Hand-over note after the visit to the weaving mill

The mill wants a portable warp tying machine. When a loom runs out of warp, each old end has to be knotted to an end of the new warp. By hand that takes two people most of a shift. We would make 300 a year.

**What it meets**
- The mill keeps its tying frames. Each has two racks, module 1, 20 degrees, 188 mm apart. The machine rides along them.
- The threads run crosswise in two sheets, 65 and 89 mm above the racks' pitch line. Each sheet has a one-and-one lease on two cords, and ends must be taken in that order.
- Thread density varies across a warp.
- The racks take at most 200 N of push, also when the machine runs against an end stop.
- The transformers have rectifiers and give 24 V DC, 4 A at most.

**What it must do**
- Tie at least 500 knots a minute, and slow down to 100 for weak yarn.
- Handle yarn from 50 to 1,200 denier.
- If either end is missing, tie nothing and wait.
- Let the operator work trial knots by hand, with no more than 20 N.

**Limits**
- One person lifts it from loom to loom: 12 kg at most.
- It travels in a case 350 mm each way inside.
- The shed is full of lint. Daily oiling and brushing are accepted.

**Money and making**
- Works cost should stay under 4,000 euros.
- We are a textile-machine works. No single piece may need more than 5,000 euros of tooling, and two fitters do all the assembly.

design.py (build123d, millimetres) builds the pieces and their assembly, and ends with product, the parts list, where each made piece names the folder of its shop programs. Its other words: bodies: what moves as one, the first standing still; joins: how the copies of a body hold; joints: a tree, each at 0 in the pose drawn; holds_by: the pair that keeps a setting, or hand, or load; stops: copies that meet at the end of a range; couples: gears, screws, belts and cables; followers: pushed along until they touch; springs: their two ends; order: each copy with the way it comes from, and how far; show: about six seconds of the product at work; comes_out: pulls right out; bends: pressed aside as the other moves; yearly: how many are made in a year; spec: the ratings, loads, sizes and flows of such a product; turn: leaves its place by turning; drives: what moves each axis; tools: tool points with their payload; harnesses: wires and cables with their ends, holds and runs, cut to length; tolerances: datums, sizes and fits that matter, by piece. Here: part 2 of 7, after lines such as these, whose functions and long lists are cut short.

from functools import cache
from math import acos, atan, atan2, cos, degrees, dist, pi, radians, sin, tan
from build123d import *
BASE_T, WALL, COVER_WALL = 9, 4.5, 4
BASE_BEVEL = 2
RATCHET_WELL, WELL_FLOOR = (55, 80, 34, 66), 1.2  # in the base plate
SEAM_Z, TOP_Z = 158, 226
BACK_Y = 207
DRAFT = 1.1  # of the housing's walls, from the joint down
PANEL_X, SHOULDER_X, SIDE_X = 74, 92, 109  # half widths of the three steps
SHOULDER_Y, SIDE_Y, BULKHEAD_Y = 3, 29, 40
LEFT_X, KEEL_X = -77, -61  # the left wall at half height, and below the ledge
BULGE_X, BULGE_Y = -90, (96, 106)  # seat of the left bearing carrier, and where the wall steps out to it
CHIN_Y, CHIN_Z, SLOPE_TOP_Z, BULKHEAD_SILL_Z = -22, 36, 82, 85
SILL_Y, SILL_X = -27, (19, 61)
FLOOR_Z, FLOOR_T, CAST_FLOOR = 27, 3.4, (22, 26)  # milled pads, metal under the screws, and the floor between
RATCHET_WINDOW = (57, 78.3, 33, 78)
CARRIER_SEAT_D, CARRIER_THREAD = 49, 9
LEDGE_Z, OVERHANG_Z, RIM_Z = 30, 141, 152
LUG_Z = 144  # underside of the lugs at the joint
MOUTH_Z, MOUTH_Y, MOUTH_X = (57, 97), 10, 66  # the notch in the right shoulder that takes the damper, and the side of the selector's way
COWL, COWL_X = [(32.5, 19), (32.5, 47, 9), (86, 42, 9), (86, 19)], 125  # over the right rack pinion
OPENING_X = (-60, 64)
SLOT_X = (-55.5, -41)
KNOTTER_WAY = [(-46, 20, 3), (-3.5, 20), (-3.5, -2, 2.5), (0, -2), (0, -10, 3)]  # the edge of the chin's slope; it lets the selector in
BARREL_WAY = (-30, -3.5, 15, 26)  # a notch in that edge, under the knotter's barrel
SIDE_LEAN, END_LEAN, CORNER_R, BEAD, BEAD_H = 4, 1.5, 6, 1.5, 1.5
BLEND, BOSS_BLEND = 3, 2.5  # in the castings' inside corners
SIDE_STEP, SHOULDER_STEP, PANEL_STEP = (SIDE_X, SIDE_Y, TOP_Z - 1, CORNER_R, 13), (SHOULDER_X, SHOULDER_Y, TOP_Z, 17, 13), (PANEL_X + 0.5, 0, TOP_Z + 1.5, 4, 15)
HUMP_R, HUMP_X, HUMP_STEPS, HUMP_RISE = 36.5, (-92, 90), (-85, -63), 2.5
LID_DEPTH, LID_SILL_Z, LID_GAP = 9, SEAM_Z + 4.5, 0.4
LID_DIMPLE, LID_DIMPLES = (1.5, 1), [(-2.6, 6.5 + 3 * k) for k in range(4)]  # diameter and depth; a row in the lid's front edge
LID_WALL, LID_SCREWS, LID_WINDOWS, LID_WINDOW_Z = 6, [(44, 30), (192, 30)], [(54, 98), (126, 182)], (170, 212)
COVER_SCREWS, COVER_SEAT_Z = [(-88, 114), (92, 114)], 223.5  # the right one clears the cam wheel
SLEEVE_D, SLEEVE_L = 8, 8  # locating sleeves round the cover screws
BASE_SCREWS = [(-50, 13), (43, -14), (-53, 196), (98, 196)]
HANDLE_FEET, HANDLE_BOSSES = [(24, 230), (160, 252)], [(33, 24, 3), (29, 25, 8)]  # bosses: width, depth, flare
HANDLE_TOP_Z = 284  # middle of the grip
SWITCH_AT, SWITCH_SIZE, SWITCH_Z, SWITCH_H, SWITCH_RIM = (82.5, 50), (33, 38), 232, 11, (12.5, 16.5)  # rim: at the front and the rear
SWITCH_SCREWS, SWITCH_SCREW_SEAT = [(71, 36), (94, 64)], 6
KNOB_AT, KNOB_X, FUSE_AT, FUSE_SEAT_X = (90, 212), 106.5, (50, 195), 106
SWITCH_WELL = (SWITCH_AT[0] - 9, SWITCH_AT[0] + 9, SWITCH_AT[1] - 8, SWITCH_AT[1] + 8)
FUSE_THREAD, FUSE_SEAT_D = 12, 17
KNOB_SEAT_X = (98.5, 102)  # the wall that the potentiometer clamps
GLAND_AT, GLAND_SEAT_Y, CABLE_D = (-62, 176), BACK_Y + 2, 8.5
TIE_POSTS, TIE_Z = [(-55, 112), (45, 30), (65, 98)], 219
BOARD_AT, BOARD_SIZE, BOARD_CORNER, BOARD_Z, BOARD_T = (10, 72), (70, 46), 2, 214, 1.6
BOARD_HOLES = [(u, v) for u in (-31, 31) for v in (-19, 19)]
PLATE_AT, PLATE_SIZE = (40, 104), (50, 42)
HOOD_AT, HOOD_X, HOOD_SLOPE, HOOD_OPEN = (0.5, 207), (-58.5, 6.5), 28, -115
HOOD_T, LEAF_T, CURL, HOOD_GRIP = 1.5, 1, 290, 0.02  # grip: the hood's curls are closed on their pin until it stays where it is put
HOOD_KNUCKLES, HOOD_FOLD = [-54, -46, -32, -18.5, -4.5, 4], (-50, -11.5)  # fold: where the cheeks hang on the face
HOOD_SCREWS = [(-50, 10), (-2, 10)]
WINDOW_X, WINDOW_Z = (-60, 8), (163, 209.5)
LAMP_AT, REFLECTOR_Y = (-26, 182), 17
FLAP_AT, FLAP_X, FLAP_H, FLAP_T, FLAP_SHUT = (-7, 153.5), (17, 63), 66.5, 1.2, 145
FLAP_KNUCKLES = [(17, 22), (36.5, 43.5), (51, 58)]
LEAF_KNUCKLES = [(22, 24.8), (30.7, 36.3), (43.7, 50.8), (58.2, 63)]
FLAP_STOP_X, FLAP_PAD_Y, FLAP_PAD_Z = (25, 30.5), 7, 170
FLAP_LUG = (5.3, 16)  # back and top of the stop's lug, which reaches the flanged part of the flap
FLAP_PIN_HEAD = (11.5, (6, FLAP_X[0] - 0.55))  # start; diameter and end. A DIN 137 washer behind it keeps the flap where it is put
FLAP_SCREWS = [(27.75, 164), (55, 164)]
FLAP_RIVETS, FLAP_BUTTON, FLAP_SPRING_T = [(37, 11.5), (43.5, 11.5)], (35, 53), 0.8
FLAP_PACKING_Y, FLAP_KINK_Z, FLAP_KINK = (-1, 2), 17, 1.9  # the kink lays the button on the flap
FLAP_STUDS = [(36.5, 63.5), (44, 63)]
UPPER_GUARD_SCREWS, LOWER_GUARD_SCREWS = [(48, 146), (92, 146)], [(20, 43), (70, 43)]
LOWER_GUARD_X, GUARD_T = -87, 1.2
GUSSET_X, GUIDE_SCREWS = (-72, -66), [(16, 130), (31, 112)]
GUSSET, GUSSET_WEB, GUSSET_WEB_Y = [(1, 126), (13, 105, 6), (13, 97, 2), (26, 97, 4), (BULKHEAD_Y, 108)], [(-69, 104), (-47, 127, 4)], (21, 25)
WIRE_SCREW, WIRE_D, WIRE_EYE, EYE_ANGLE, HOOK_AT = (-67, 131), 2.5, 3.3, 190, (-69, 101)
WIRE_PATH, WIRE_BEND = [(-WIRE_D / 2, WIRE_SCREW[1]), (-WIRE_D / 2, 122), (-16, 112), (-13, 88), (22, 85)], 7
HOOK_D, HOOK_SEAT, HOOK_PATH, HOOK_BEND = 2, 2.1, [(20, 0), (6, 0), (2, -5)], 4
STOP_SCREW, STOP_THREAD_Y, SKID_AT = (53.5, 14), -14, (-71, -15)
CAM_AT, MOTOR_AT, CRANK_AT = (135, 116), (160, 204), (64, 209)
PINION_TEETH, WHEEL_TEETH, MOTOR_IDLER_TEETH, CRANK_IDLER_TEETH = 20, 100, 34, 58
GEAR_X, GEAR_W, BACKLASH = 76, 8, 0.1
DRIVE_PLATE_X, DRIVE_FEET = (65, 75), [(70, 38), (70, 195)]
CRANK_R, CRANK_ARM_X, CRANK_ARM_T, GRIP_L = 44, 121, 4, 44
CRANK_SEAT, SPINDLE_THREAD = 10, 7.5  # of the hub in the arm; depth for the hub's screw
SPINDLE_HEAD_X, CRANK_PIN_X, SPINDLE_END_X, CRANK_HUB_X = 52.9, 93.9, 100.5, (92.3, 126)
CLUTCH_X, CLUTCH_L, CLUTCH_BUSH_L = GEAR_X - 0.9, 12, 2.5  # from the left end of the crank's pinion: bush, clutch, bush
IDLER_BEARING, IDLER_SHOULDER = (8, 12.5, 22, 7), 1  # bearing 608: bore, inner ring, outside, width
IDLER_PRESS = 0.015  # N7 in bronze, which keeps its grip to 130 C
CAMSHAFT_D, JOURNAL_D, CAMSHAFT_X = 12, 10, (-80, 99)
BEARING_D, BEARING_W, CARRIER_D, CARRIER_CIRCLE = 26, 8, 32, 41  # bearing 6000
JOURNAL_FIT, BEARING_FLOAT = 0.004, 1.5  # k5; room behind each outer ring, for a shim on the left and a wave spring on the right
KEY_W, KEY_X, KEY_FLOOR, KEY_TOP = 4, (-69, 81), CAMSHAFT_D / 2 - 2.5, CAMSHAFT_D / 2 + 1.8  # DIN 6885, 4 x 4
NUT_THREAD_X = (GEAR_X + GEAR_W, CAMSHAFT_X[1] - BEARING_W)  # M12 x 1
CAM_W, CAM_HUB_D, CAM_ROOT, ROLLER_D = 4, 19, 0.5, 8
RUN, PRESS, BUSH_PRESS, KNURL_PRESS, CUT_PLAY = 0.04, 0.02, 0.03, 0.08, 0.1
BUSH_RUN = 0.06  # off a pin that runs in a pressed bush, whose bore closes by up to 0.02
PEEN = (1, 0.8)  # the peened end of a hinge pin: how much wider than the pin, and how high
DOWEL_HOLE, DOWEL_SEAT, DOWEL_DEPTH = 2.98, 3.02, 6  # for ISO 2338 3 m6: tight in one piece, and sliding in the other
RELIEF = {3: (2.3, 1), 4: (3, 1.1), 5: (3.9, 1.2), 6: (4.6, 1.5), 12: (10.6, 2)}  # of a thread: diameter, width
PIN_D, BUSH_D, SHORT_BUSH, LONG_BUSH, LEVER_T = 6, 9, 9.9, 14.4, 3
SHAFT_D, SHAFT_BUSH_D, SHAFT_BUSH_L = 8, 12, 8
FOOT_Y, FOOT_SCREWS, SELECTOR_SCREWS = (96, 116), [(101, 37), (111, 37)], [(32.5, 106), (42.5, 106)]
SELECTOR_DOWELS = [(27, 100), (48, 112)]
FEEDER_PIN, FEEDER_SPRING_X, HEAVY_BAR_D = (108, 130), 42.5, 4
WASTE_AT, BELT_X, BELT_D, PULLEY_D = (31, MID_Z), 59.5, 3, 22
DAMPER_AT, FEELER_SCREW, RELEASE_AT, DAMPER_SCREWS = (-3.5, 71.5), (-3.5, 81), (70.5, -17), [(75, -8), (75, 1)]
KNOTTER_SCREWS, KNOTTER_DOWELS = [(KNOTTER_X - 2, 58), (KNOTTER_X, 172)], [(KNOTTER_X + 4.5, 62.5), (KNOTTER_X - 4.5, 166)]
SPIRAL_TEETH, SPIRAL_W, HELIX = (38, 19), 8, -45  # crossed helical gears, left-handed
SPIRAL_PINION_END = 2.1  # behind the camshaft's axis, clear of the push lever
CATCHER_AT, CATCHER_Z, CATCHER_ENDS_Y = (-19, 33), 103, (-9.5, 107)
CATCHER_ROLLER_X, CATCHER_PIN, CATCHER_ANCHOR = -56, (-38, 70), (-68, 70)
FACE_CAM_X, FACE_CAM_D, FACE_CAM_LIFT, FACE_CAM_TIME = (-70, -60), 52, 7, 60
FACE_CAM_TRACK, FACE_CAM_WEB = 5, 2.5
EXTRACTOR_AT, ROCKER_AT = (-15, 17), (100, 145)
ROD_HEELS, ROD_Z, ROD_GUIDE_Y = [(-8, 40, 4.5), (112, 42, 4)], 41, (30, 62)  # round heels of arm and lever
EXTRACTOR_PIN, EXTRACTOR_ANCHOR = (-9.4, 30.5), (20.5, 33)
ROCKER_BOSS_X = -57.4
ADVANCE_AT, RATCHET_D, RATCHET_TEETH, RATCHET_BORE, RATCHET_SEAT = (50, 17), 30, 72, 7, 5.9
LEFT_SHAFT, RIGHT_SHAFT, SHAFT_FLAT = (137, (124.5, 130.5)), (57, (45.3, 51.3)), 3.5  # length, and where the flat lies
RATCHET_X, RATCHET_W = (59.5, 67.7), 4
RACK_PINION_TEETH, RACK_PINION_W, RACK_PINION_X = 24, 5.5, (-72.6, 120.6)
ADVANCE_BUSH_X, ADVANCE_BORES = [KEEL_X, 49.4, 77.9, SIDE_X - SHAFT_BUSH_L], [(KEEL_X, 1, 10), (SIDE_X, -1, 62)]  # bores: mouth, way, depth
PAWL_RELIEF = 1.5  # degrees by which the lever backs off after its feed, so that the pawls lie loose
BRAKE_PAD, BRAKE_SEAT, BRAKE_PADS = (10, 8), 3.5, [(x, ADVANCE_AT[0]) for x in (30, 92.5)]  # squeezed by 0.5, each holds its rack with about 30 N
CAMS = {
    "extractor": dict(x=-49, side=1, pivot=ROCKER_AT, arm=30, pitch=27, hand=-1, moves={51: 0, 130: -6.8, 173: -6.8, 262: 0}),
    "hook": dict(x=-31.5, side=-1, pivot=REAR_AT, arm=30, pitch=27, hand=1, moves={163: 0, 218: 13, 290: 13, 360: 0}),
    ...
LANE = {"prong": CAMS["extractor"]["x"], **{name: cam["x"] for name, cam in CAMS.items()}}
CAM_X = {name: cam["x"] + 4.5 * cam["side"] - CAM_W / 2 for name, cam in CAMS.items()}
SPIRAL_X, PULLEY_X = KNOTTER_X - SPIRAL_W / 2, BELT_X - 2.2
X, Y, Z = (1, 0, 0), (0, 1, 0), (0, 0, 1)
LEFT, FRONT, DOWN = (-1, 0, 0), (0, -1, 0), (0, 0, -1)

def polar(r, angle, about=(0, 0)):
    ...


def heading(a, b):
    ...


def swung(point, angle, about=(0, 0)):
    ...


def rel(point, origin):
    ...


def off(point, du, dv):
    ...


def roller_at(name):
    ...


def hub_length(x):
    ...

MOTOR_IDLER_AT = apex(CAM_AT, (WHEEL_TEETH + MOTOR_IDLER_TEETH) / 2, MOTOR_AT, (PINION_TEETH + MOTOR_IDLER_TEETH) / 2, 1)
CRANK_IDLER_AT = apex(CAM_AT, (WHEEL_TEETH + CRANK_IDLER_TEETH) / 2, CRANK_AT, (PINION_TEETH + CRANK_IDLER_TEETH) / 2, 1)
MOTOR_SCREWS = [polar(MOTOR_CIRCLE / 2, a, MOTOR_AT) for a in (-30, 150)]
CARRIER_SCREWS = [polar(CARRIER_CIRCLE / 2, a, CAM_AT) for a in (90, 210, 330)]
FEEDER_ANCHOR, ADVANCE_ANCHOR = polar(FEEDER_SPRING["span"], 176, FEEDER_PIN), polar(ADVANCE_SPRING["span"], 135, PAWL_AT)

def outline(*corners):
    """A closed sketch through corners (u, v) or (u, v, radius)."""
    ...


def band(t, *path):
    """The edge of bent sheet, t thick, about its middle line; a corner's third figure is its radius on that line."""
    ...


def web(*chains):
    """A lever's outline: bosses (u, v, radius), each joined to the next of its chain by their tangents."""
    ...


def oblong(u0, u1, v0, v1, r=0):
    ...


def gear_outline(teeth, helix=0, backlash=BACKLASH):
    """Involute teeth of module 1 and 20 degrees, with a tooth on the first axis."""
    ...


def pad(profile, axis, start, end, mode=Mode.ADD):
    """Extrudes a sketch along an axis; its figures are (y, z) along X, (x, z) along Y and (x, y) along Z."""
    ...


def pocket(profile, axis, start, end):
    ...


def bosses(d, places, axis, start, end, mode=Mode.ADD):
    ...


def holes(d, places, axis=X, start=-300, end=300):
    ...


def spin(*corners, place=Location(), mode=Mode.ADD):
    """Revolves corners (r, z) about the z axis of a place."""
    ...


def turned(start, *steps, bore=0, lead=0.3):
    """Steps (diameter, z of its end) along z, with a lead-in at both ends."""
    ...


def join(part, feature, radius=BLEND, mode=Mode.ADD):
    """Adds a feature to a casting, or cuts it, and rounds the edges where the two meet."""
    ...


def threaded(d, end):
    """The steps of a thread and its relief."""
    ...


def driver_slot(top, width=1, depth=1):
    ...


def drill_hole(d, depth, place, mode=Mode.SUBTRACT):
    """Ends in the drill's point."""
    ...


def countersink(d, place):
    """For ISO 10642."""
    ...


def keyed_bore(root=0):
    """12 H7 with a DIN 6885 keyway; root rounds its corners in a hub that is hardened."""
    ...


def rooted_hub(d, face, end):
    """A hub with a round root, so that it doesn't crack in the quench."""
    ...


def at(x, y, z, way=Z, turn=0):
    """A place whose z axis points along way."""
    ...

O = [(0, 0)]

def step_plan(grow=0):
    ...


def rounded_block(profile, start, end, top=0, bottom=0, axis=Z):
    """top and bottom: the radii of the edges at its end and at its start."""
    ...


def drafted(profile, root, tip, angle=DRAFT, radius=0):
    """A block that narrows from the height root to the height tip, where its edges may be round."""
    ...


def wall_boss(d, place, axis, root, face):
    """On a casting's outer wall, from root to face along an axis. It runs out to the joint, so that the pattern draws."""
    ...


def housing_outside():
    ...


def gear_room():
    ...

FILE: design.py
@cache
def housing_casting():
    floor, behind = CAST_FLOOR[1], BULKHEAD_Y + WALL + 2
    with BuildPart() as casting:
        add(housing_outside())
        add(gear_room(), mode=Mode.SUBTRACT)
        with BuildPart(mode=Mode.SUBTRACT):
            # Openings for knotter, clamps, selector and extractor
            pad(oblong(*OPENING_X, -10, behind), Z, OVERHANG_Z - 10, SEAM_Z)
            pocket(oblong(OPENING_X[0], GUSSET_WEB[1][0], *GUSSET_WEB_Y), Z, 0, SEAM_Z)
            pad(outline((LEFT_X + WALL, BULKHEAD_SILL_Z, BLEND), (KNOTTER_WAY[0][0], BULKHEAD_SILL_Z), (KNOTTER_WAY[0][0], 60), (OPENING_X[1], 60), (OPENING_X[1], OVERHANG_Z),
                        (OPENING_X[0], OVERHANG_Z), (GUSSET_X[1], 130, 6), (GUSSET_X[1], 106, 4), (LEFT_X + WALL, 99, 4)), Y, BULKHEAD_Y - 3, behind)
            pad(outline(*KNOTTER_WAY[:2], (KNOTTER_WAY[1][0], behind), (KNOTTER_WAY[0][0], behind)), Z, MOUTH_Z[0] - 5, MOUTH_Z[1])
            pad(oblong(*BARREL_WAY, BLEND), Z, MOUTH_Z[0] - 5, MOUTH_Z[1])
            pad(outline(*KNOTTER_WAY[2:], (SILL_X[0] - 4, -10), (SILL_X[0] - 4, -40), (71.5, -40), (71.5, -14.7), (MOUTH_X, -12), (MOUTH_X, SIDE_Y), (PANEL_X, SIDE_Y),
                        (PANEL_X, behind + 5), (KNOTTER_WAY[1][0], behind + 5)), Z, floor, MOUTH_Z[1])
            pad(oblong(SLOT_X[0] + 2, SLOT_X[1] - 2, -30, 4, BLEND), Z, 0, 70)
            # Room for the rack pinions
            bosses(RACK_PINION_TEETH + 4.5, [ADVANCE_AT], X, LEFT_X - 1, KEEL_X + 0.6)
            add(rounded_block(outline((36, 0, 4), (36, 42.5, 5), (82, 38.5, 5), (82, 0, 4)), SIDE_X - 2.4, COWL_X - 3.5, BOSS_BLEND, BOSS_BLEND, X))
            bosses(SHAFT_BUSH_D + 2, [ADVANCE_AT], X, SIDE_X, COWL_X)
    return casting.part


@cache
def make_housing():
    floor_screws = KNOTTER_SCREWS + SELECTOR_SCREWS
    with BuildPart() as housing:
        add(housing_casting())
        with BuildPart(mode=Mode.SUBTRACT):
            pad(oblong(*SLOT_X, -30, 6), Z, 0, 70)
            pad(oblong(*RATCHET_WINDOW, 4), Z, 0, 40)
            # Joint and floor
            bosses(5, COVER_SCREWS + DRIVE_FEET, Z, LUG_Z - 3, SEAM_Z)
            bosses(SLEEVE_D, COVER_SCREWS + DRIVE_FEET, Z, SEAM_Z - SLEEVE_L / 2, SEAM_Z)
            bosses(5, BASE_SCREWS, Z, BASE_T, BASE_T + 12.5)
            bosses(4.5, floor_screws + DAMPER_SCREWS, Z, 0, MOUTH_Z[0])
            bosses(9, floor_screws, Z, 0, FLOOR_Z - FLOOR_T)
            bosses(8, DAMPER_SCREWS, Z, 0, MOUTH_Z[0] - 5)
            bosses(DOWEL_HOLE, KNOTTER_DOWELS + SELECTOR_DOWELS, Z, 0, FLOOR_Z)
            bosses(4, [SKID_AT], Z, LEDGE_Z, LEDGE_Z + 5.5)
            bosses(3, [CATCHER_ANCHOR], Z, CATCHER_Z - 6, CATCHER_Z + 6)
            # Seats and holes across
            bosses(CARRIER_D, [CAM_AT], X, -SIDE_X, SIDE_X)
            for wall, way in ((BULGE_X, -1), (SIDE_X, 1)):
                bosses(CARRIER_SEAT_D, [CAM_AT], X, *sorted((wall, wall + 30 * way)))
                bosses(4, CARRIER_SCREWS, X, *sorted((wall, wall - CARRIER_THREAD * way)))
            for x, way, depth in ADVANCE_BORES:
                drill_hole(SHAFT_BUSH_D, depth, at(x, *ADVANCE_AT, (way, 0, 0)), Mode.ADD)
            bosses(PIN_D, [EXTRACTOR_AT], X, KEEL_X - 1, -33)
            bosses(3, [EXTRACTOR_ANCHOR], X, LEFT_X - 1, KEEL_X + 8)
            bosses(4, [ROCKER_AT], X, ROCKER_BOSS_X - 9, ROCKER_BOSS_X)
            bosses(4.2, [ROCKER_AT], X, -120, ROCKER_BOSS_X - 9)
            bosses(HEAVY_BAR_D, [ADVANCE_ANCHOR], X, MOUTH_X, SIDE_X)
            bosses(3, UPPER_GUARD_SCREWS, X, -SIDE_X, -SIDE_X + 5.8)
            bosses(3, LOWER_GUARD_SCREWS, X, LOWER_GUARD_X, LOWER_GUARD_X + 7)
            bosses(3, GUIDE_SCREWS, X, *GUSSET_X)
            # Holes from the front
            bosses(BUSH_D, [(LANE["extractor"], ROD_Z)], Y, 0, ROD_GUIDE_Y[1])
            bosses(4, [WIRE_SCREW], Y, 0, 8.5)
            bosses(HOOK_SEAT, [HOOK_AT], Y, 12, 20)
            bosses(4, [STOP_SCREW], Y, SILL_Y, STOP_THREAD_Y)
    return housing.part


def cover_step(half, front, top, side_r, brow_r, inset=0):
    """One step of the cover: leaning walls and rounded edges; with inset, the room inside it."""
    z0, z1 = SEAM_Z - 2, top - inset
    lean_x, lean_y = ((z1 - z0) * tan(radians(a)) for a in (SIDE_LEAN, END_LEAN))
    x, y0, y1 = half - inset, front + inset, BACK_Y - inset
    with BuildPart() as step:
        pad(outline((-x, z0), (x, z0), (x - lean_x, z1), (lean_x - x, z1)), Y, y0, y1)
        pad(outline((y0, z0), (y1, z0), (y1 - lean_y, z1), (y0 + lean_y, z1)), X, -x, x, Mode.INTERSECT)
        if side_r > brow_r:
            fillet(step.edges().filter_by(lambda e: z0 + 1 < e.center().Z < z1 - 1), side_r - inset)
            fillet(step.faces().sort_by(Axis.Z)[-1].edges(), brow_r - inset)
        else:
            fillet(step.edges().group_by(Axis.Z)[-1].filter_by(Axis.X), brow_r - inset)
            sides = step.faces().sort_by(Axis.X)
            fillet([e for e in sides[0].edges() + sides[-1].edges() if e.center().Z > z0 + 1], max(side_r - inset, BLEND))
    return step.part


def before_hump(step, keep=Keep.TOP):
    with BuildPart() as half:
        split(step, Plane.XZ.offset(-MOTOR_AT[0]), keep)
    return half.part


def hump(*corners):
    """Turned about the motor's axis; corners are (r, x)."""
    with BuildPart() as barrel:
        spin(*corners, place=at(0, *MOTOR_AT, X, -90))
    return barrel.part


def switch_plan(grow=0):
    corners = [(-1, -1, 3), (1, -1, 18), (1, 1, 3), (-1, 1, 3)]
    return outline(*[(*off(SWITCH_AT, u * (SWITCH_SIZE[0] / 2 + grow), v * (SWITCH_SIZE[1] / 2 + grow)), r + grow) for u, v, r in corners])


def handle_boss(y, top, width, depth, flare):
    with BuildPart() as boss:
        for z, grow in ((TOP_Z - 8, flare), (top, 0)):
            with BuildSketch(Plane.XY.offset(z)):
                with Locations((0, y)):
                    RectangleRounded(width + 2 * grow, depth + 2 * grow, 4 + grow)
        loft(ruled=True)
    return boss.part


# The lid's x = 0 is its seat, which leans like the cover's side; its z = 0 is the sill
LID_PLACE = Pos(LID_DEPTH - SIDE_X + (LID_SILL_Z - SEAM_Z + 2) * tan(radians(SIDE_LEAN)), 0, LID_SILL_Z) * Rot(0, SIDE_LEAN, 0)
LID_WAY = (-cos(radians(SIDE_LEAN)), 0, sin(radians(SIDE_LEAN)))
BOARD_SCREWS = [off(BOARD_AT, *hole) for hole in BOARD_HOLES]


def cover_bead():
    with BuildPart() as bead:
        pad(step_plan(BEAD), Z, SEAM_Z, SEAM_Z + BEAD_H)
        add(drafted(step_plan(BEAD), SEAM_Z + BEAD_H, SEAM_Z + BEAD_H + 3, 40))
        fillet(bead.edges().filter_by_position(Axis.Z, SEAM_Z + BEAD_H - 0.01, SEAM_Z + BEAD_H + 0.01), 2)
    return bead.part


@cache
def cover_outside():
    (left, right), small = HUMP_X, HUMP_R - 2 * HUMP_RISE
    risers = [(small + (k + up) * HUMP_RISE, x + up * HUMP_RISE, BLEND) for k, x in enumerate(HUMP_STEPS) for up in (0, 1)]
    with BuildPart() as form:
        add(before_hump(cover_step(*SHOULDER_STEP)))
        for step in (PANEL_STEP, SIDE_STEP):
            join(form, before_hump(cover_step(*step)))
        join(form, drafted(switch_plan(1), TOP_Z - 16, SWITCH_Z), BOSS_BLEND)
        add(before_hump(cover_step(*SIDE_STEP), Keep.BOTTOM))
        join(form, hump((0, left - 1), (small, left, 5), *risers, (HUMP_R, right, 8), (0, right + 1)), BOSS_BLEND)
        for foot, boss in zip(HANDLE_FEET, HANDLE_BOSSES):
            join(form, handle_boss(*foot, *boss), BOSS_BLEND)
        pocket(oblong(-120, 120, -10, 220), Z, 140, SEAM_Z)
        for d, place, face in ((24, KNOB_AT, KNOB_X - 1), (18, CRANK_AT, 107), (16, FUSE_AT, FUSE_SEAT_X + 1.7)):
            add(wall_boss(d, place, X, 90, face))
        join(form, wall_boss(28, GLAND_AT, Y, 190, GLAND_SEAT_Y + 1.5))
        add(cover_bead())
    return form.part


def post(d, place, end, root):
    """A cast boss, with draft and a blend where it meets the wall at the height root."""
    foot, way = d / 2 + abs(root - end) * tan(radians(3)), 1 if root > end else -1
    with BuildPart() as boss:
        spin((0, end), (d / 2, end), (foot, root, BOSS_BLEND), (foot + BLEND, root), (foot + BLEND, root + way), (0, root + way), place=Pos(*place))
    return boss.part


@cache
def cover_room():
    ceiling, shift = TOP_Z - COVER_WALL, (LID_DEPTH + LID_WALL - COVER_WALL) / 2
    left, right, r = HUMP_X[0] + COVER_WALL + 3, HUMP_X[1] - COVER_WALL, HUMP_R - COVER_WALL
    small, (x, y), (handle_y, handle_z) = r - 2 * HUMP_RISE, SWITCH_AT, HANDLE_FEET[0]
    with BuildPart() as room:
        add(Pos(shift, 0, 0) * cover_step(SIDE_X - shift, *SIDE_STEP[1:], COVER_WALL))
        add(before_hump(cover_step(*SHOULDER_STEP, COVER_WALL)))
        # Columns for the cover screws, and the seat of the potentiometer
        for (u, v), wall in zip(COVER_SCREWS, (-SIDE_X, SIDE_X)):
            join(room, drafted(web([(u, v, 7.2), (wall, v, 7.2)]), TOP_Z, SEAM_Z - 3), BOSS_BLEND, Mode.SUBTRACT)
        join(room, rounded_block(oblong(KNOB_SEAT_X[0], SIDE_X, KNOB_AT[0] - 11, KNOB_AT[0] + 11, BLEND), KNOB_AT[1] - 11, TOP_Z, bottom=BOSS_BLEND), 4, Mode.SUBTRACT)
        # Pads for the hinges of flap and hood
        join(room, rounded_block(oblong(FLAP_X[0] + 2, FLAP_X[1] + 4, 0, FLAP_PAD_Y + 2, BLEND), SEAM_Z - 6, FLAP_PAD_Z, top=BOSS_BLEND), BOSS_BLEND, Mode.SUBTRACT)
        join(room, drafted(oblong(HOOD_KNUCKLES[0] - 1, HOOD_KNUCKLES[-1] + 1, -5, 15.5, BLEND), TOP_Z, WINDOW_Z[1] - 2, radius=1), BOSS_BLEND, Mode.SUBTRACT)
        add(hump((0, left - 1), (small, left, BLEND), (small, HUMP_STEPS[1], BLEND), (r, HUMP_STEPS[1] + 6, BLEND), (r, right, 4), (0, right + 1)))
        add(drafted(oblong(x - 13, x + 13, y - 10.5, y + 10.5, 4), TOP_Z - 8, SWITCH_Z - 3, 2, BOSS_BLEND))
        for d, places, z in ((8, BOARD_SCREWS, BOARD_Z), (8, TIE_POSTS, TIE_Z), (16, [(0, handle_y)], handle_z - 12)):
            add([post(d, place, z, ceiling) for place in places], mode=Mode.SUBTRACT)
    return room.part


def lid_side():
    """All that lies beyond the lid's seat and above its sill."""
    with BuildPart() as side:
        pad(oblong(0, BACK_Y + 10, 0, 80), X, -2 * LID_DEPTH, 0)
    return LID_PLACE * side.part


@cache
def make_cover():
    with BuildPart() as cover:
        add(cover_outside())
        add(cover_room(), mode=Mode.SUBTRACT)
        with BuildPart(mode=Mode.SUBTRACT):
            # Seat of the side lid, with the windows to board and motor behind it
            add(lid_side())
            for span in LID_WINDOWS:
                pad(oblong(*span, *LID_WINDOW_Z, 6), X, -SIDE_X, -86)
            with Locations(*[LID_PLACE * at(0, *place, X) for place in LID_SCREWS]):
                Cylinder(2, 2 * LID_WALL + 2)
            # Front and top
            pad(oblong(FLAP_X[0], FLAP_X[1] + 6, FLAP_PAD_Y, FLAP_PAD_Y + 10, 4), Z, SEAM_Z, FLAP_PAD_Z + 1)
            bosses(3, FLAP_SCREWS, Y, -5, FLAP_PAD_Y)
            pad(oblong(*WINDOW_X, *WINDOW_Z, 3), Y, -5, 16)
            bosses(3, HOOD_SCREWS, Z, WINDOW_Z[1], WINDOW_Z[1] + 8)
            pad(oblong(*SWITCH_WELL, 4), Z, TOP_Z - COVER_WALL, SWITCH_Z)
            bosses(3, SWITCH_SCREWS, Z, SWITCH_Z - 7, SWITCH_Z)
            for d, start, end in ((5.5, SEAM_Z, TOP_Z), (SLEEVE_D, SEAM_Z, SEAM_Z + SLEEVE_L / 2 + 0.5), (10, COVER_SEAT_Z, TOP_Z)):
                bosses(d, COVER_SCREWS, Z, start, end)
            for y, top in HANDLE_FEET:
                bosses(6.6, [(0, y)], Z, 215, top)
                bosses(11, [(0, y)], Z, 215, top - 10)
            # Electrics
            bosses(3, BOARD_SCREWS, Z, BOARD_Z, BOARD_Z + 6)
            bosses(3, TIE_POSTS, Z, TIE_Z, TIE_Z + 5.2)
            for d, place, start in ((13, CRANK_AT, 90), (7.2, KNOB_AT, 90), (15, KNOB_AT, KNOB_SEAT_X[1]), (FUSE_THREAD, FUSE_AT, 90), (FUSE_SEAT_D, FUSE_AT, FUSE_SEAT_X)):
                bosses(d, [place], X, start, SIDE_X + 1)
            for d, start in ((16, 190), (24, GLAND_SEAT_Y)):
                bosses(d, [GLAND_AT], Y, start, 220)
    return cover.part


def side_lid_outside(seat=0):
    """A shallow dish on the cover's left side."""
    end = [(LID_GAP + z * tan(radians(END_LEAN)), z) for z in (LID_GAP, 80)]
    with BuildPart() as form:
        pad(outline(*[(BACK_Y - y, z) for y, z in end], *[(SIDE_Y + y, z) for y, z in reversed(end)]), X, -2 * LID_DEPTH, seat)
        draft(form.faces().filter_by(lambda f: abs(f.normal_at().X) < 0.5), Plane.ZY, DRAFT)
        add(LID_PLACE.inverse() * cover_step(*SIDE_STEP), mode=Mode.INTERSECT)
    return form.part


def side_lid_room():
    top = SIDE_STEP[2] - LID_SILL_Z
    with BuildPart() as room:
        pad(outline((SIDE_Y + 5, 5, 4), (BACK_Y - 5, 5, 4), (BACK_Y - 6.5, top - 5, 9), (SIDE_Y + 6.5, top - 5, 9)), X, COVER_WALL - LID_DEPTH, 3)
        for (y, z), wall in zip(LID_SCREWS, (SIDE_Y, BACK_Y)):
            pocket(web([(y, z, 6), (wall, z, 6)]), X, -LID_DEPTH, 3)
            fillet(room.edges(Select.NEW).filter_by(Axis.X), 4)
        draft(room.faces().filter_by(lambda f: abs(f.normal_at().X) < 0.5), Plane.ZY, 3)
        fillet(room.faces().sort_by(Axis.X)[0].edges(), BLEND)
    return room.part


@cache
def make_side_lid():
    with BuildPart() as lid:
        add(side_lid_outside())
        add(side_lid_room(), mode=Mode.SUBTRACT)
        for x, z in LID_DIMPLES:
            drill_hole(*LID_DIMPLE, at(x, SIDE_Y, z, Y))
        holes(4.5, LID_SCREWS)
        for place in LID_SCREWS:
            countersink(4, at(-LID_DEPTH, *place, LEFT))
    return lid.part


@cache
def make_base_plate():
    with BuildPart() as base:
        pad(outline((KEEL_X, CHIN_Y, 2), (SILL_X[0] - 2, CHIN_Y, 5.5), (SILL_X[0], SILL_Y, 2), (68, SILL_Y, 8), (68, SIDE_Y + 2.5, 5.5), (SIDE_X - 3, SIDE_Y + 2.5, 4),
                    (SIDE_X - 3, BACK_Y - 3, 4), (KEEL_X, BACK_Y - 3, 4)), Z, 0, BASE_T)
        pocket(outline((KEEL_X, 0), (KEEL_X + BASE_BEVEL, 0), (KEEL_X, BASE_BEVEL)), Y, -40, 220)
        pocket(outline((SILL_Y, 0), (SILL_Y + BASE_BEVEL, 0), (SILL_Y, BASE_BEVEL)), X, 0, 80)
        pocket(oblong(*RATCHET_WELL, 4.5), Z, WELL_FLOOR, BASE_T)
        holes(BRAKE_PAD[0], BRAKE_PADS, Z, BASE_T - BRAKE_SEAT, BASE_T)
        holes(5.5, BASE_SCREWS, Z)
        for place in BASE_SCREWS:
            countersink(5, at(*place, 0, DOWN))
    return base.part


@cache
def make_locating_sleeve():
    with BuildPart() as sleeve:
        turned(0, (SLEEVE_D + PRESS, SLEEVE_L / 2), (SLEEVE_D - RUN, SLEEVE_L), bore=5.5)
    return sleeve.part


@cache
def handle_casting():
    (front_y, front_z), (rear_y, rear_z), r = *HANDLE_FEET, 20
    bend_z = HANDLE_TOP_Z - r
    # Sections: middle (y, z), lean, width, depth, corner radius
    front_leg = [((front_y, front_z), 0, 34, 24, 3), ((front_y, front_z + 4), 0, 32.5, 23.5, 4), ((front_y, front_z + 14), 0, 24, 20, 5),
                 ((front_y, front_z + 25), 0, 20.5, 18, 5), ((front_y, bend_z), 0, 21, 17, 5)]
    front_bend = [(polar(r, 180 - a, (front_y + r, bend_z)), a, w, 17, 5) for a, w in ((0, 21), (22.5, 23), (45, 24.5), (67.5, 25), (90, 25))]
    rear_bend = [(polar(r, 180 - a, (rear_y - r, bend_z)), a, w, 17, 5) for a, w in ((90, 25), (112.5, 25), (135, 24), (157.5, 23), (180, 22))]
    rear_leg = [rear_bend[-1], ((rear_y, rear_z + 6), 180, 23.5, 19, 5), ((rear_y, rear_z), 180, 27, 23, 4)]
    with BuildPart() as handle:
        for stretch in (front_leg, front_bend, [front_bend[-1], rear_bend[0]], rear_bend, rear_leg):
            for middle, lean, width, depth, corner in stretch:
                u, v = width / 2, depth / 2 - width / 2 * tan(radians(2))  # draft from the middle plane
                with BuildSketch(Plane(Pos(0, *middle) * Rot(-lean, 0, 0))):
                    add(outline((0, -depth / 2), (u, -v, corner), (u, v, corner), (0, depth / 2), (-u, v, corner), (-u, -v, corner)))
            loft()
    return handle.part


@cache
def make_handle():
    with BuildPart() as handle:
        add(handle_casting())
        for y, z in HANDLE_FEET:
            holes(6, [(0, y)], Z, z, z + 12)
    return handle.part


@cache
def make_switch_housing():
    """Its rim guards the rocker, and rises toward the rear."""
    (x, y), depth = SWITCH_AT, SWITCH_SIZE[1]
    with BuildPart() as block:
        pad(switch_plan(), Z, 0, SWITCH_RIM[1] + 1)
        split(bisect_by=Plane((x, y, sum(SWITCH_RIM) / 2), z_dir=(0, SWITCH_RIM[1] - SWITCH_RIM[0], -depth)))
        fillet(block.faces().sort_by(Axis.Z)[-1].edges(), 0.8)
        pocket(switch_plan(-2), Z, SWITCH_H, SWITCH_RIM[1])
        pocket(oblong(x - 11, x + 11, y - 9.5, y + 9.5), Z, 0, SWITCH_H)  # 22 x 19 rocker cut-out
        pocket(oblong(x - 12, x + 12, y - 5, y + 5), Z, 0, SWITCH_H - 2)
        holes(3.4, SWITCH_SCREWS, Z)
        holes(6, SWITCH_SCREWS, Z, SWITCH_SCREW_SEAT, SWITCH_RIM[1])
    return block.part


@cache
def make_speed_knob():
    with BuildPart() as knob:
        spin((5.5, -2), (5.5, 0), (14, 0, 1), (14, 7.5, 3), (0, 7.5), (0, 6), (2.95, 6), (2.95, -2))
    return knob.part


@cache
def make_name_plate():
    with BuildPart() as sign:
        with BuildSketch():
            RectangleRounded(*PLATE_SIZE, 3)
        extrude(amount=0.8)
    return sign.part


def hood_point(along, under):
    """On the hood's sloping top, from its hinge."""
    return polar(along, 180 + HOOD_SLOPE, polar(under, HOOD_SLOPE - 90))


def bend_reliefs(edge, t, *heights):
    return web(*[[(edge - 2 * t, z, t / 2), (edge + 2 * t, z, t / 2)] for z in heights])


@cache
def make_hood():
    t, under = HOOD_T, (3 - HOOD_GRIP - HOOD_T) / 2
    corner = hood_point(15, under)
    face, (x0, x1), (low, high) = corner[0], HOOD_X, HOOD_FOLD
    cheek = face + 1.5 * t
    with BuildPart() as hood:
        pad(band(t, hood_point(3, under), (*corner, 3), (face, -52, 1.5 * t), (face + 2, -61.5)), X, x0 + t + 0.25, x1 - t - 0.25)
        for x in HOOD_X:
            pocket(oblong(x - 2 * t, x + 2 * t, low, high), Y, face - t, face + t)
            pocket(bend_reliefs(x, t, low - t / 2, high + t / 2), Y, face - t, face + t)
        pad(band(t, (x0 + t / 2, -2), (x0 + t / 2, face, 1.5 * t), (x1 - t / 2, face, 1.5 * t), (x1 - t / 2, -2)), Z, low, high)
        for x in (x0, x1 - t):  # the cheeks rise to the top and drop to the lip
            pad(outline((-2, -2.5), (cheek, -7.4), (cheek, -56), (cheek + 0.5, -61.5), (-2, -61.5, 2)), X, x, x + t)
    return hood.part


def knuckles(spans, pin, t, start, way):
    """Curls round the x axis that leave their leaf at the angle start."""
    angles = [start + way * CURL * share for share in (0, 0.5, 1)]
    with BuildSketch() as curl:
        with BuildLine():
            for r in (pin / 2, pin / 2 + t):
                ThreePointArc(*[polar(r, angle) for angle in angles])
            for angle in angles[::2]:
                Line(polar(pin / 2, angle), polar(pin / 2 + t, angle))
        make_face()
    for span in spans:
        pad(curl.sketch, X, *span)


@cache
def make_hood_leaf():
    """Its curls grip the pin, so that the hood stays where it is put."""
    k, under = HOOD_KNUCKLES, (3 - HOOD_GRIP + LEAF_T) / 2
    spans = [(k[1] + 0.2, k[2] - 0.2), (k[3] + 0.2, k[4] - 0.2)]
    with BuildPart() as leaf:
        pad(band(LEAF_T, hood_point(3, under), hood_point(12, under)), X, k[0], k[-1])
        for span in spans:
            pad(band(LEAF_T, hood_point(0, under), hood_point(3, under)), X, *span)
        knuckles(spans, 3 - HOOD_GRIP, LEAF_T, HOOD_SLOPE - 90, 1)
    return leaf.part


@cache
def make_window_leaf():
    k = HOOD_KNUCKLES
    spans = list(zip(k[::2], k[1::2]))
    with BuildPart() as leaf:
        pad(oblong(3, 14, 1.5, 2.5), X, k[0], k[-1])
        for span in spans:
            pad(oblong(0, 3, 1.5, 2.5), X, *span)
        knuckles(spans, 3, LEAF_T, 90, 1)
        holes(3.4, [off(p, 0, -HOOD_AT[0]) for p in HOOD_SCREWS], Z)
    return leaf.part


@cache
def make_hood_pin():
    (left, *_, right), (wider, high) = HOOD_KNUCKLES, PEEN
    with BuildPart() as pin:
        turned(left - high, (3 + wider, left), (3, right), (3 + wider, right + high))
    return pin.part


@cache
def make_reflector():
    with BuildPart() as reflector:
        pad(band(1, (6, WINDOW_Z[1] - 1.5), (REFLECTOR_Y + 0.5, WINDOW_Z[1] - 1.5, 1.5), (REFLECTOR_Y + 0.5, 166)), X, -54, 2)
        holes(3.4, HOOD_SCREWS, Z)
        holes(3.4, [off(LAMP_AT, du, 0) for du in (-8, 8)], Y)
    return reflector.part


@cache
def make_flap():
    r, (x0, x1), t, root, flange = 2 + FLAP_T, FLAP_X, FLAP_T, 3.6, 8
    with BuildPart() as flap:
        pad(band(t, (x0 + t / 2, -12), (x0 + t / 2, r - t / 2, 1.5 * t), (x1 - t / 2, r - t / 2, 1.5 * t), (x1 - t / 2, -12)), Z, flange, FLAP_H)
        pocket(outline((-3, flange), (-11.5, 35, 6), (-6, 45, 8), (-10, 61, 4), (-5, FLAP_H), (-14, FLAP_H), (-14, flange)), X, x0, x1)
        pad(oblong(2, r, root, flange), X, x0, x1)
        for x in FLAP_X:
            pocket(bend_reliefs(x, t, flange - t / 2), Y, 0, r)
        for span in FLAP_KNUCKLES:
            pad(oblong(2, r, 0, root), X, *span)
        knuckles(FLAP_KNUCKLES, 4, t, 0, -1)
        pocket(oblong(0, 5, 0, 6), X, *FLAP_STOP_X)
        holes(4.1, O)
        holes(2.1, FLAP_RIVETS + FLAP_STUDS, Y)
    return flap.part

@cache
def make_flap_leaf():
    low, back = -2 - FLAP_T / 2, FLAP_PAD_Y - FLAP_AT[0] + FLAP_T / 2
    with BuildPart() as leaf:
        pad(band(FLAP_T, (6, low), (back, low, 1.8), (back, 15)), X, LEAF_KNUCKLES[0][0], FLAP_X[1])
        for span in LEAF_KNUCKLES:
            pad(band(FLAP_T, (0, low), (6, low)), X, *span)
        knuckles(LEAF_KNUCKLES, 4, FLAP_T, -90, -1)
        holes(3.4, [off(p, 0, -FLAP_AT[1]) for p in FLAP_SCREWS], Y)
    return leaf.part


@cache
def make_flap_pin():
    with BuildPart() as pin:
        turned(*FLAP_PIN_HEAD, (4, FLAP_X[1]), (4 + PEEN[0], FLAP_X[1] + PEEN[1]))
    return pin.part


@cache
def make_flap_stop():
    """Raised, the flap leans past centre on its lug; shut, the packing's finger lies on its tail, and the flap clears the upper sheet."""
    r, (back, top) = 2 + FLAP_T, FLAP_LUG
    root, tail = (swung((FLAP_PACKING_Y[0], z), FLAP_SHUT) for z in (0, 15))
    with BuildPart() as stop:
        bosses(11, O, X, *FLAP_STOP_X)
        pad(outline((r, 0), (back, 0), (back, top, 1), (r, top)), X, *FLAP_STOP_X)
        pad(outline(root, (*tail, 1), (4, tail[1], 2), (10, -6, 2), (10, -r), (r, -r)), X, *FLAP_STOP_X)
        holes(4.1, O)
    return stop.part


@cache
def make_flap_packing():
    with BuildPart() as packing:
        pad(outline((FLAP_STOP_X[0], 6, 1), (49.5, 6, 1), (49.5, 15, 1), (31, 15, 1), (31, 11, 0.5), (FLAP_STOP_X[0], 11, 1)), Y, *FLAP_PACKING_Y)
        holes(2.1, FLAP_RIVETS, Y)
    return packing.part


CLIP_PLACE = Pos(0, FLAP_PACKING_Y[0] - FLAP_SPRING_T / 2, FLAP_KINK_Z) * Rot(-FLAP_KINK, 0, 0) * Pos(0, -FLAP_SPRING_T / 2, 0)


@cache
def make_flap_spring():
    """A clip: its button presses on the flap and holds the ends of the lease cords."""
    t, (left, right) = FLAP_SPRING_T, (34, 46.5)
    kink = (FLAP_PACKING_Y[0] - t / 2, FLAP_KINK_Z)
    with BuildPart() as tongue:
        pad(outline((left, 1), (right, 1), (right - 5.5, 44), (left - 5.5, 44)), Y, 0, t)
        holes(3.1, [off(FLAP_BUTTON, 0, -FLAP_KINK_Z)], Y)
    with BuildPart() as spring:
        pad(band(t, (kink[0], 6), (*kink, 5), polar(1, 90 - FLAP_KINK, kink)), X, left, right)
        add(CLIP_PLACE * tongue.part)
        holes(2.1, FLAP_RIVETS, Y)
    return spring.part


@cache
def make_flap_tab():
    with BuildPart() as tab:
        pad(oblong(32, 48.5, 59, FLAP_H, 2), Y, 2 + FLAP_T, 5.2)
        holes(2.1, FLAP_STUDS, Y)
    return tab.part


@cache
def make_upper_guard():
    with BuildPart() as guard:
        pad(outline((19, 151, 3), (11, 84, 14), (30, 68, 14), (100, 68, 8), (100, 151, 3)), X, -GUARD_T, 0)
        holes(3.4, UPPER_GUARD_SCREWS)
    return guard.part


@cache
def make_lower_guard():
    x = LOWER_GUARD_X - GUARD_T / 2
    with BuildPart() as guard:
        pad(band(GUARD_T, (-80.5, 28), (x, 34, 4), (x, 50, 8), (-95, 66, 14), (-93, 84, 30), (-81, 102)), Y, -18, 92)
        holes(3.4, LOWER_GUARD_SCREWS)
    return guard.part


@cache
def make_guide_plate():
    with BuildPart() as guide:
        pad(outline((-3, 140), (-15, 118, 20), (-14, 84, 1.5), (0, 87), (38, 82), (38, 140)), X, -GUARD_T, 0)
        holes(3.4, GUIDE_SCREWS)
    return guide.part


def bent_wire(d, radius, *path, eye=0, bore=0):
    """Wire or tube bent in the plane x = 0; an eye of that radius lies square to it at the start."""
    y, z = path[0]
    with BuildPart() as wire:
        with BuildLine() as line:
            FilletPolyline(*[(0, *point) for point in path], radius=radius)
            if eye:
                ThreePointArc(*[(u, y, v) for u, v in (polar(eye, angle, (eye, z)) for angle in (180, 180 - EYE_ANGLE / 2, 180 - EYE_ANGLE))])
        with BuildSketch(Plane(line.wire() @ 0, z_dir=line.wire() % 0)):
            Circle(d / 2)
            if bore:
                Circle(bore / 2, mode=Mode.SUBTRACT)
        sweep(path=line.wire())
    return wire.part


@cache
def make_wire_guide():
    return bent_wire(WIRE_D, WIRE_BEND, *WIRE_PATH, eye=WIRE_EYE)


@cache
def make_cord_hook():
    return bent_wire(HOOK_D, HOOK_BEND, *HOOK_PATH)


@cache
def make_skid():
    with BuildPart() as skid:
        turned(-5, *threaded(4, 0), (9, 5), lead=0.5)
        driver_slot(5, 1.5, 1.5)
    return skid.part


# ---- Camshaft and drive
def key_plan():
    return web([(0, KEY_X[0] + KEY_W / 2, KEY_W / 2), (0, KEY_X[1] - KEY_W / 2, KEY_W / 2)])


@cache
def make_camshaft():
    (left, right), (root, width) = CAMSHAFT_X, RELIEF[CAMSHAFT_D]
    with BuildPart() as shaft:
        turned(left, (JOURNAL_D + JOURNAL_FIT, left + BEARING_W), (13, left + BEARING_W + 0.7), (17, FACE_CAM_X[0]), (CAMSHAFT_D - 0.01, NUT_THREAD_X[0] - width),
               (root, NUT_THREAD_X[0]), (CAMSHAFT_D, NUT_THREAD_X[1]), (JOURNAL_D + JOURNAL_FIT, right))
        pocket(key_plan(), X, KEY_FLOOR, 10)
    return shaft.part


def lift(name, angle):
    """How far a lever has swung since camshaft angle 0: harmonic from each of its moves to the next."""
    moves = [(time + turn, level) for turn in (-360, 0, 360) for time, level in CAMS[name]["moves"].items()]

    def swing_at(now):
        (start, low), (end, high) = next(pair for pair in zip(moves, moves[1:]) if now <= pair[1][0])
        return low + (high - low) * (1 - cos(pi * (now - start) / (end - start))) / 2

    return swing_at(angle) - swing_at(0)


def cam_points(name, step=3):
    """The cam's edge: one roller radius inside the path of the roller's centre."""
    def centre(angle):
        return swung(rel(swung(roller_at(name), lift(name, angle % 360), CAMS[name]["pivot"]), CAM_AT), -angle)

    return [polar(ROLLER_D / 2, heading(centre(a - 0.1), centre(a + 0.1)) - 90, centre(a)) for a in range(0, 360, step)]


def disc_cam(name):
    with BuildPart() as cam:
        with BuildSketch():
            with BuildLine():
                Spline(*cam_points(name), periodic=True)
            make_face()
        extrude(amount=CAM_W, dir=Z)
        rooted_hub(CAM_HUB_D, CAM_W, hub_length(CAM_X[name]))
        keyed_bore(CAM_ROOT)
    return cam.part


@cache
def make_extractor_cam():
    return disc_cam("extractor")


@cache
def make_hook_cam():
    return disc_cam("hook")


@cache
def make_push_cam():
    return disc_cam("push")


@cache
def make_clamp_cam():
    return disc_cam("clamp")


@cache
def make_scissor_cam():
    return disc_cam("scissor")


@cache
def make_presser_cam():
    return disc_cam("presser")


@cache
def make_lease_cam():
    return disc_cam("lease")


@cache
def make_needle_cam():
    return disc_cam("needle")


@cache
def make_feeder_cam():
    return disc_cam("feeder")


@cache
def make_advance_cam():
    return disc_cam("advance")


@cache
def make_catcher_cam():
    """A face cam: the catcher's roller drops into its valley."""
    top, rim, end = FACE_CAM_X[1] - FACE_CAM_X[0], FACE_CAM_D / 2, hub_length(FACE_CAM_X[0])
    valley = outline((-rim, top), (-17, top, 12), (0, top - FACE_CAM_LIFT - 0.8, 8), (17, top, 12), (rim, top), (rim, top + 1), (-rim, top + 1))
    with BuildPart() as cam:
        spin((0, 0), (rim, 0), (rim, top), (rim - FACE_CAM_TRACK, top), (rim - FACE_CAM_TRACK, FACE_CAM_WEB, CAM_ROOT), (0, FACE_CAM_WEB))
        extrude(Rot(0, 0, 180 - FACE_CAM_TIME) * (Plane.YZ * valley), amount=FACE_CAM_D, dir=(*polar(1, 180 - FACE_CAM_TIME), 0), mode=Mode.SUBTRACT)
        rooted_hub(CAM_HUB_D, FACE_CAM_WEB, end)
        keyed_bore(CAM_ROOT)
    return cam.part


def spiral_teeth(teeth):
    """Centred on z = 0."""
    lean = cos(radians(HELIX))
    twist = degrees(SPIRAL_W * tan(radians(HELIX)) / (teeth / 2 / lean))
    section = Pos(0, 0, -SPIRAL_W / 2) * Rot(0, 0, -twist / 2) * gear_outline(teeth, HELIX, BACKLASH / lean)
    return Solid.extrude_linear_with_rotation(section, (0, 0, -SPIRAL_W / 2), (0, 0, SPIRAL_W), twist)


@cache
def make_spiral_wheel():
    with BuildPart() as wheel:
        add(spiral_teeth(SPIRAL_TEETH[0]))
        bosses(CAM_HUB_D, O, Z, 0, hub_length(SPIRAL_X) - SPIRAL_W / 2)
        keyed_bore()
    return wheel.part


@cache
def make_spiral_pinion():
    with BuildPart() as pinion:
        add(Rot(0, 0, -90) * spiral_teeth(SPIRAL_TEETH[1]))
        split(bisect_by=Plane.XY.offset(SPIRAL_PINION_END), keep=Keep.BOTTOM)
        bosses(15, O, Z, -12, 0)
        holes(SHAFT_D, O, Z)
        holes(3, [(0, -8.5)], X, 0, 8)
    return pinion.part


def belt_groove(z):
    with Locations((0, 0, z)):
        Torus(PULLEY_D / 2, BELT_D / 2, mode=Mode.SUBTRACT)


@cache
def make_pulley():
    with BuildPart() as pulley:
        turned(0, (PULLEY_D, 4.4), (CAM_HUB_D, hub_length(PULLEY_X)), lead=0)
        belt_groove(BELT_X - PULLEY_X)
        keyed_bore()
    return pulley.part


@cache
def make_cam_wheel():
    with BuildPart() as wheel:
        pad(gear_outline(WHEEL_TEETH), Z, 0, GEAR_W)
        holes(22, [polar(30, 60 * k + 30) for k in range(6)], Z)
        keyed_bore()
    return wheel.part


def idler(teeth):
    """Runs on a sealed ball bearing."""
    outside = IDLER_BEARING[2]
    with BuildPart() as gear:
        pad(gear_outline(teeth), Z, 0, GEAR_W)
        holes(outside - 3, O, Z)
        holes(outside - IDLER_PRESS, O, Z, IDLER_SHOULDER, GEAR_W)
    return gear.part


@cache
def make_motor_idler():
    return idler(MOTOR_IDLER_TEETH)


@cache
def make_crank_idler():
    return idler(CRANK_IDLER_TEETH)


@cache
def make_idler_stud():
    """Clamps the inner ring against the spacer."""
    head = GEAR_X + GEAR_W - DRIVE_PLATE_X[1]
    with BuildPart() as stud:
        turned(-9, *threaded(6, 0.2), (SHAFT_D - 0.01, head), (12, head + 3), lead=0.6)
        driver_slot(head + 3, 1.5, 1.4)
    return stud.part


def hub_pinion(teeth, width, hub, bore):
    """Its hub takes an M4 set screw."""
    with BuildPart() as pinion:
        pad(gear_outline(teeth), Z, 0, width)
        bosses(16, O, Z, width, width + hub)
        holes(bore, O, Z)
        holes(4, [(0, width + hub / 2)], X, 0, 9)
    return pinion.part


@cache
def make_motor_pinion():
    return hub_pinion(PINION_TEETH, GEAR_W, 7, 6)


@cache
def make_crank_pinion():
    with BuildPart() as pinion:
        pad(gear_outline(PINION_TEETH), Z, 0, GEAR_W)
        bosses(17, O, Z, CLUTCH_X - GEAR_X, CLUTCH_X - GEAR_X + CLUTCH_L + 2 * CLUTCH_BUSH_L)
        holes(12 - PRESS, O, Z)  # seat of the roller clutch and its two bushes
    return pinion.part


@cache
def make_clutch_bush():
    """One on each side of the clutch centres the pinion and takes its tooth load."""
    return bush(SHAFT_D + BUSH_RUN, 12 + PRESS, CLUTCH_BUSH_L)


@cache
def make_bearing_carrier():
    """z = 0 lies on the housing's wall."""
    seat = CAMSHAFT_X[0] - BULGE_X
    with BuildPart() as carrier:
        turned(-4, (CARRIER_SEAT_D - 1, 0), (CARRIER_D - 0.02, seat + BEARING_W), lead=0.5)
        holes(BEARING_D, O, Z, seat - BEARING_FLOAT, 30)
        holes(BEARING_D - 4, O, Z, 0, 30)
        holes(4.5, [rel(p, CAM_AT) for p in CARRIER_SCREWS], Z)
    return carrier.part


@cache
def make_drive_plate():
    (x0, x1), (front, rear) = DRIVE_PLATE_X, (y for _, y in DRIVE_FEET)
    with BuildPart() as bridge:
        pad(outline((front - 6, SEAM_Z), (rear + 6, SEAM_Z), (rear + 6, 168), (187, 168, 3), (187, 222, 16), (136, 222, 6), (124, 198, 8), (84, 196, 8),
                    (74, 219, 7), (54, 219, 8), (47, 168, 3), (front - 6, 168)), X, x0, x1)
        holes(22, [MOTOR_AT])
        holes(4.5, MOTOR_SCREWS)
        for place in MOTOR_SCREWS:
            countersink(4, at(x1, *place, X))
        holes(6, [MOTOR_IDLER_AT, CRANK_IDLER_AT])
        holes(SHAFT_BUSH_D, [CRANK_AT])
        holes(5.5, DRIVE_FEET, Z)
        holes(SLEEVE_D, DRIVE_FEET, Z, SEAM_Z, SEAM_Z + SLEEVE_L / 2 + 0.5)
    return bridge.part


def bush(bore, outside, length):
    with BuildPart() as sleeve:
        turned(0, (outside, length), bore=bore, lead=min(0.3, length / 5))
    return sleeve.part


@cache
def make_crank_bush():
    return bush(SHAFT_D + RUN, SHAFT_BUSH_D + BUSH_PRESS, 22)


@cache
def make_crank_spindle():
    with BuildPart() as spindle:
        turned(50.5, (12, SPINDLE_HEAD_X), (SHAFT_D - 1, SPINDLE_HEAD_X + 1), (SHAFT_D - 0.005, SPINDLE_END_X))  # h5, for the roller clutch
        holes(3 - PRESS, [(0, CRANK_PIN_X)])
        drill_hole(4, SPINDLE_THREAD, at(0, 0, SPINDLE_END_X, DOWN))
    return spindle.part


@cache
def make_crank_hub():
    with BuildPart() as hub:
        turned(CRANK_HUB_X[0], (12, 112), (14.5, CRANK_ARM_X), (CRANK_SEAT + KNURL_PRESS, CRANK_HUB_X[1]), bore=4.5)
        holes(SHAFT_D + 0.05, O, Z, 80, SPINDLE_END_X)
        pocket(oblong(-1.55, 1.55, 80, CRANK_PIN_X + 2), X, -8, 8)  # takes the spindle's cross pin
        countersink(4, at(0, 0, CRANK_HUB_X[1]))
    return hub.part


@cache
def make_crank_arm():
    with BuildPart() as arm:
        pad(web([(0, 0, 7.25), (0, -CRANK_R, 6)]), X, 0, CRANK_ARM_T)
        pad(oblong(-5, 5, -10.5, -4, 2), X, -8, 0)
        holes(14.7, O, X, -8, 0)
        holes(CRANK_SEAT, O)
        holes(5, [(0, -CRANK_R)])
    return arm.part


@cache
def make_crank_grip():
    with BuildPart() as grip:
        spin((3.5, 0.2), (5.3, 0.2), (7.6, 16, 40), (7.6, GRIP_L - 8, 20), (6.3, GRIP_L, 1), (4.8, GRIP_L), (4.8, GRIP_L - 4), (3.5, GRIP_L - 4))
    return grip.part


@cache
def make_grip_pin():
    with BuildPart() as pin:
        turned(-CRANK_ARM_T, *threaded(5, 0), (6.85, GRIP_L - 3.8), (9, GRIP_L - 0.8), lead=0.5)
        driver_slot(GRIP_L - 0.8, 1.5, 1.4)
    return pin.part


@cache
def make_shaft_bush():
    """ISO 2795, sintered and filled with oil; its bore is 8 H7 once it is pressed in."""
    return bush(SHAFT_D, SHAFT_BUSH_D + BUSH_PRESS, SHAFT_BUSH_L)


def advance_shaft(length, flat):
    """z = 0 is the ratchet's end; the pinion's set screw bears on the flat."""
    with BuildPart() as shaft:
        turned(0, (RATCHET_BORE + PRESS, RATCHET_SEAT), (SHAFT_D - RUN, length))
        pocket(oblong(-5, 5, *flat), X, SHAFT_FLAT, 5)
    return shaft.part


@cache
def make_left_advance_shaft():
    return advance_shaft(*LEFT_SHAFT)


@cache
def make_right_advance_shaft():
    return advance_shaft(*RIGHT_SHAFT)


@cache
def make_rack_pinion():
    """Module 1, 20 degrees, for the racks of the tying frame."""
    return hub_pinion(RACK_PINION_TEETH, RACK_PINION_W, 6, SHAFT_D)


def saw_teeth(d, depth, teeth, first, root=0, undercut=0):
    """Ratchet teeth that a pawl pushes counter-clockwise. undercut, a share of the pitch, draws the pawl in."""
    tooth = (d / 2 - depth, undercut, root), (d / 2, 0, 0), (d / 2, 0.15, 0)
    return outline(*[(*polar(r, first + 360 * (k + share) / teeth), radius) for k in range(teeth) for r, share, radius in tooth])


@cache
def make_ratchet_wheel():
    with BuildPart() as wheel:
        pad(saw_teeth(RATCHET_D, 0.7, RATCHET_TEETH, 90 + PAWL_RELIEF, undercut=0.08), Z, -RATCHET_W / 2, RATCHET_W / 2)
        rooted_hub(14, RATCHET_W / 2, RATCHET_SEAT - RATCHET_W / 2)
        holes(RATCHET_BORE, O, Z)
    return wheel.part


@cache
def make_right_ratchet_wheel():
    with BuildPart() as wheel:
        mirror(make_ratchet_wheel(), Plane.XY)
    return wheel.part
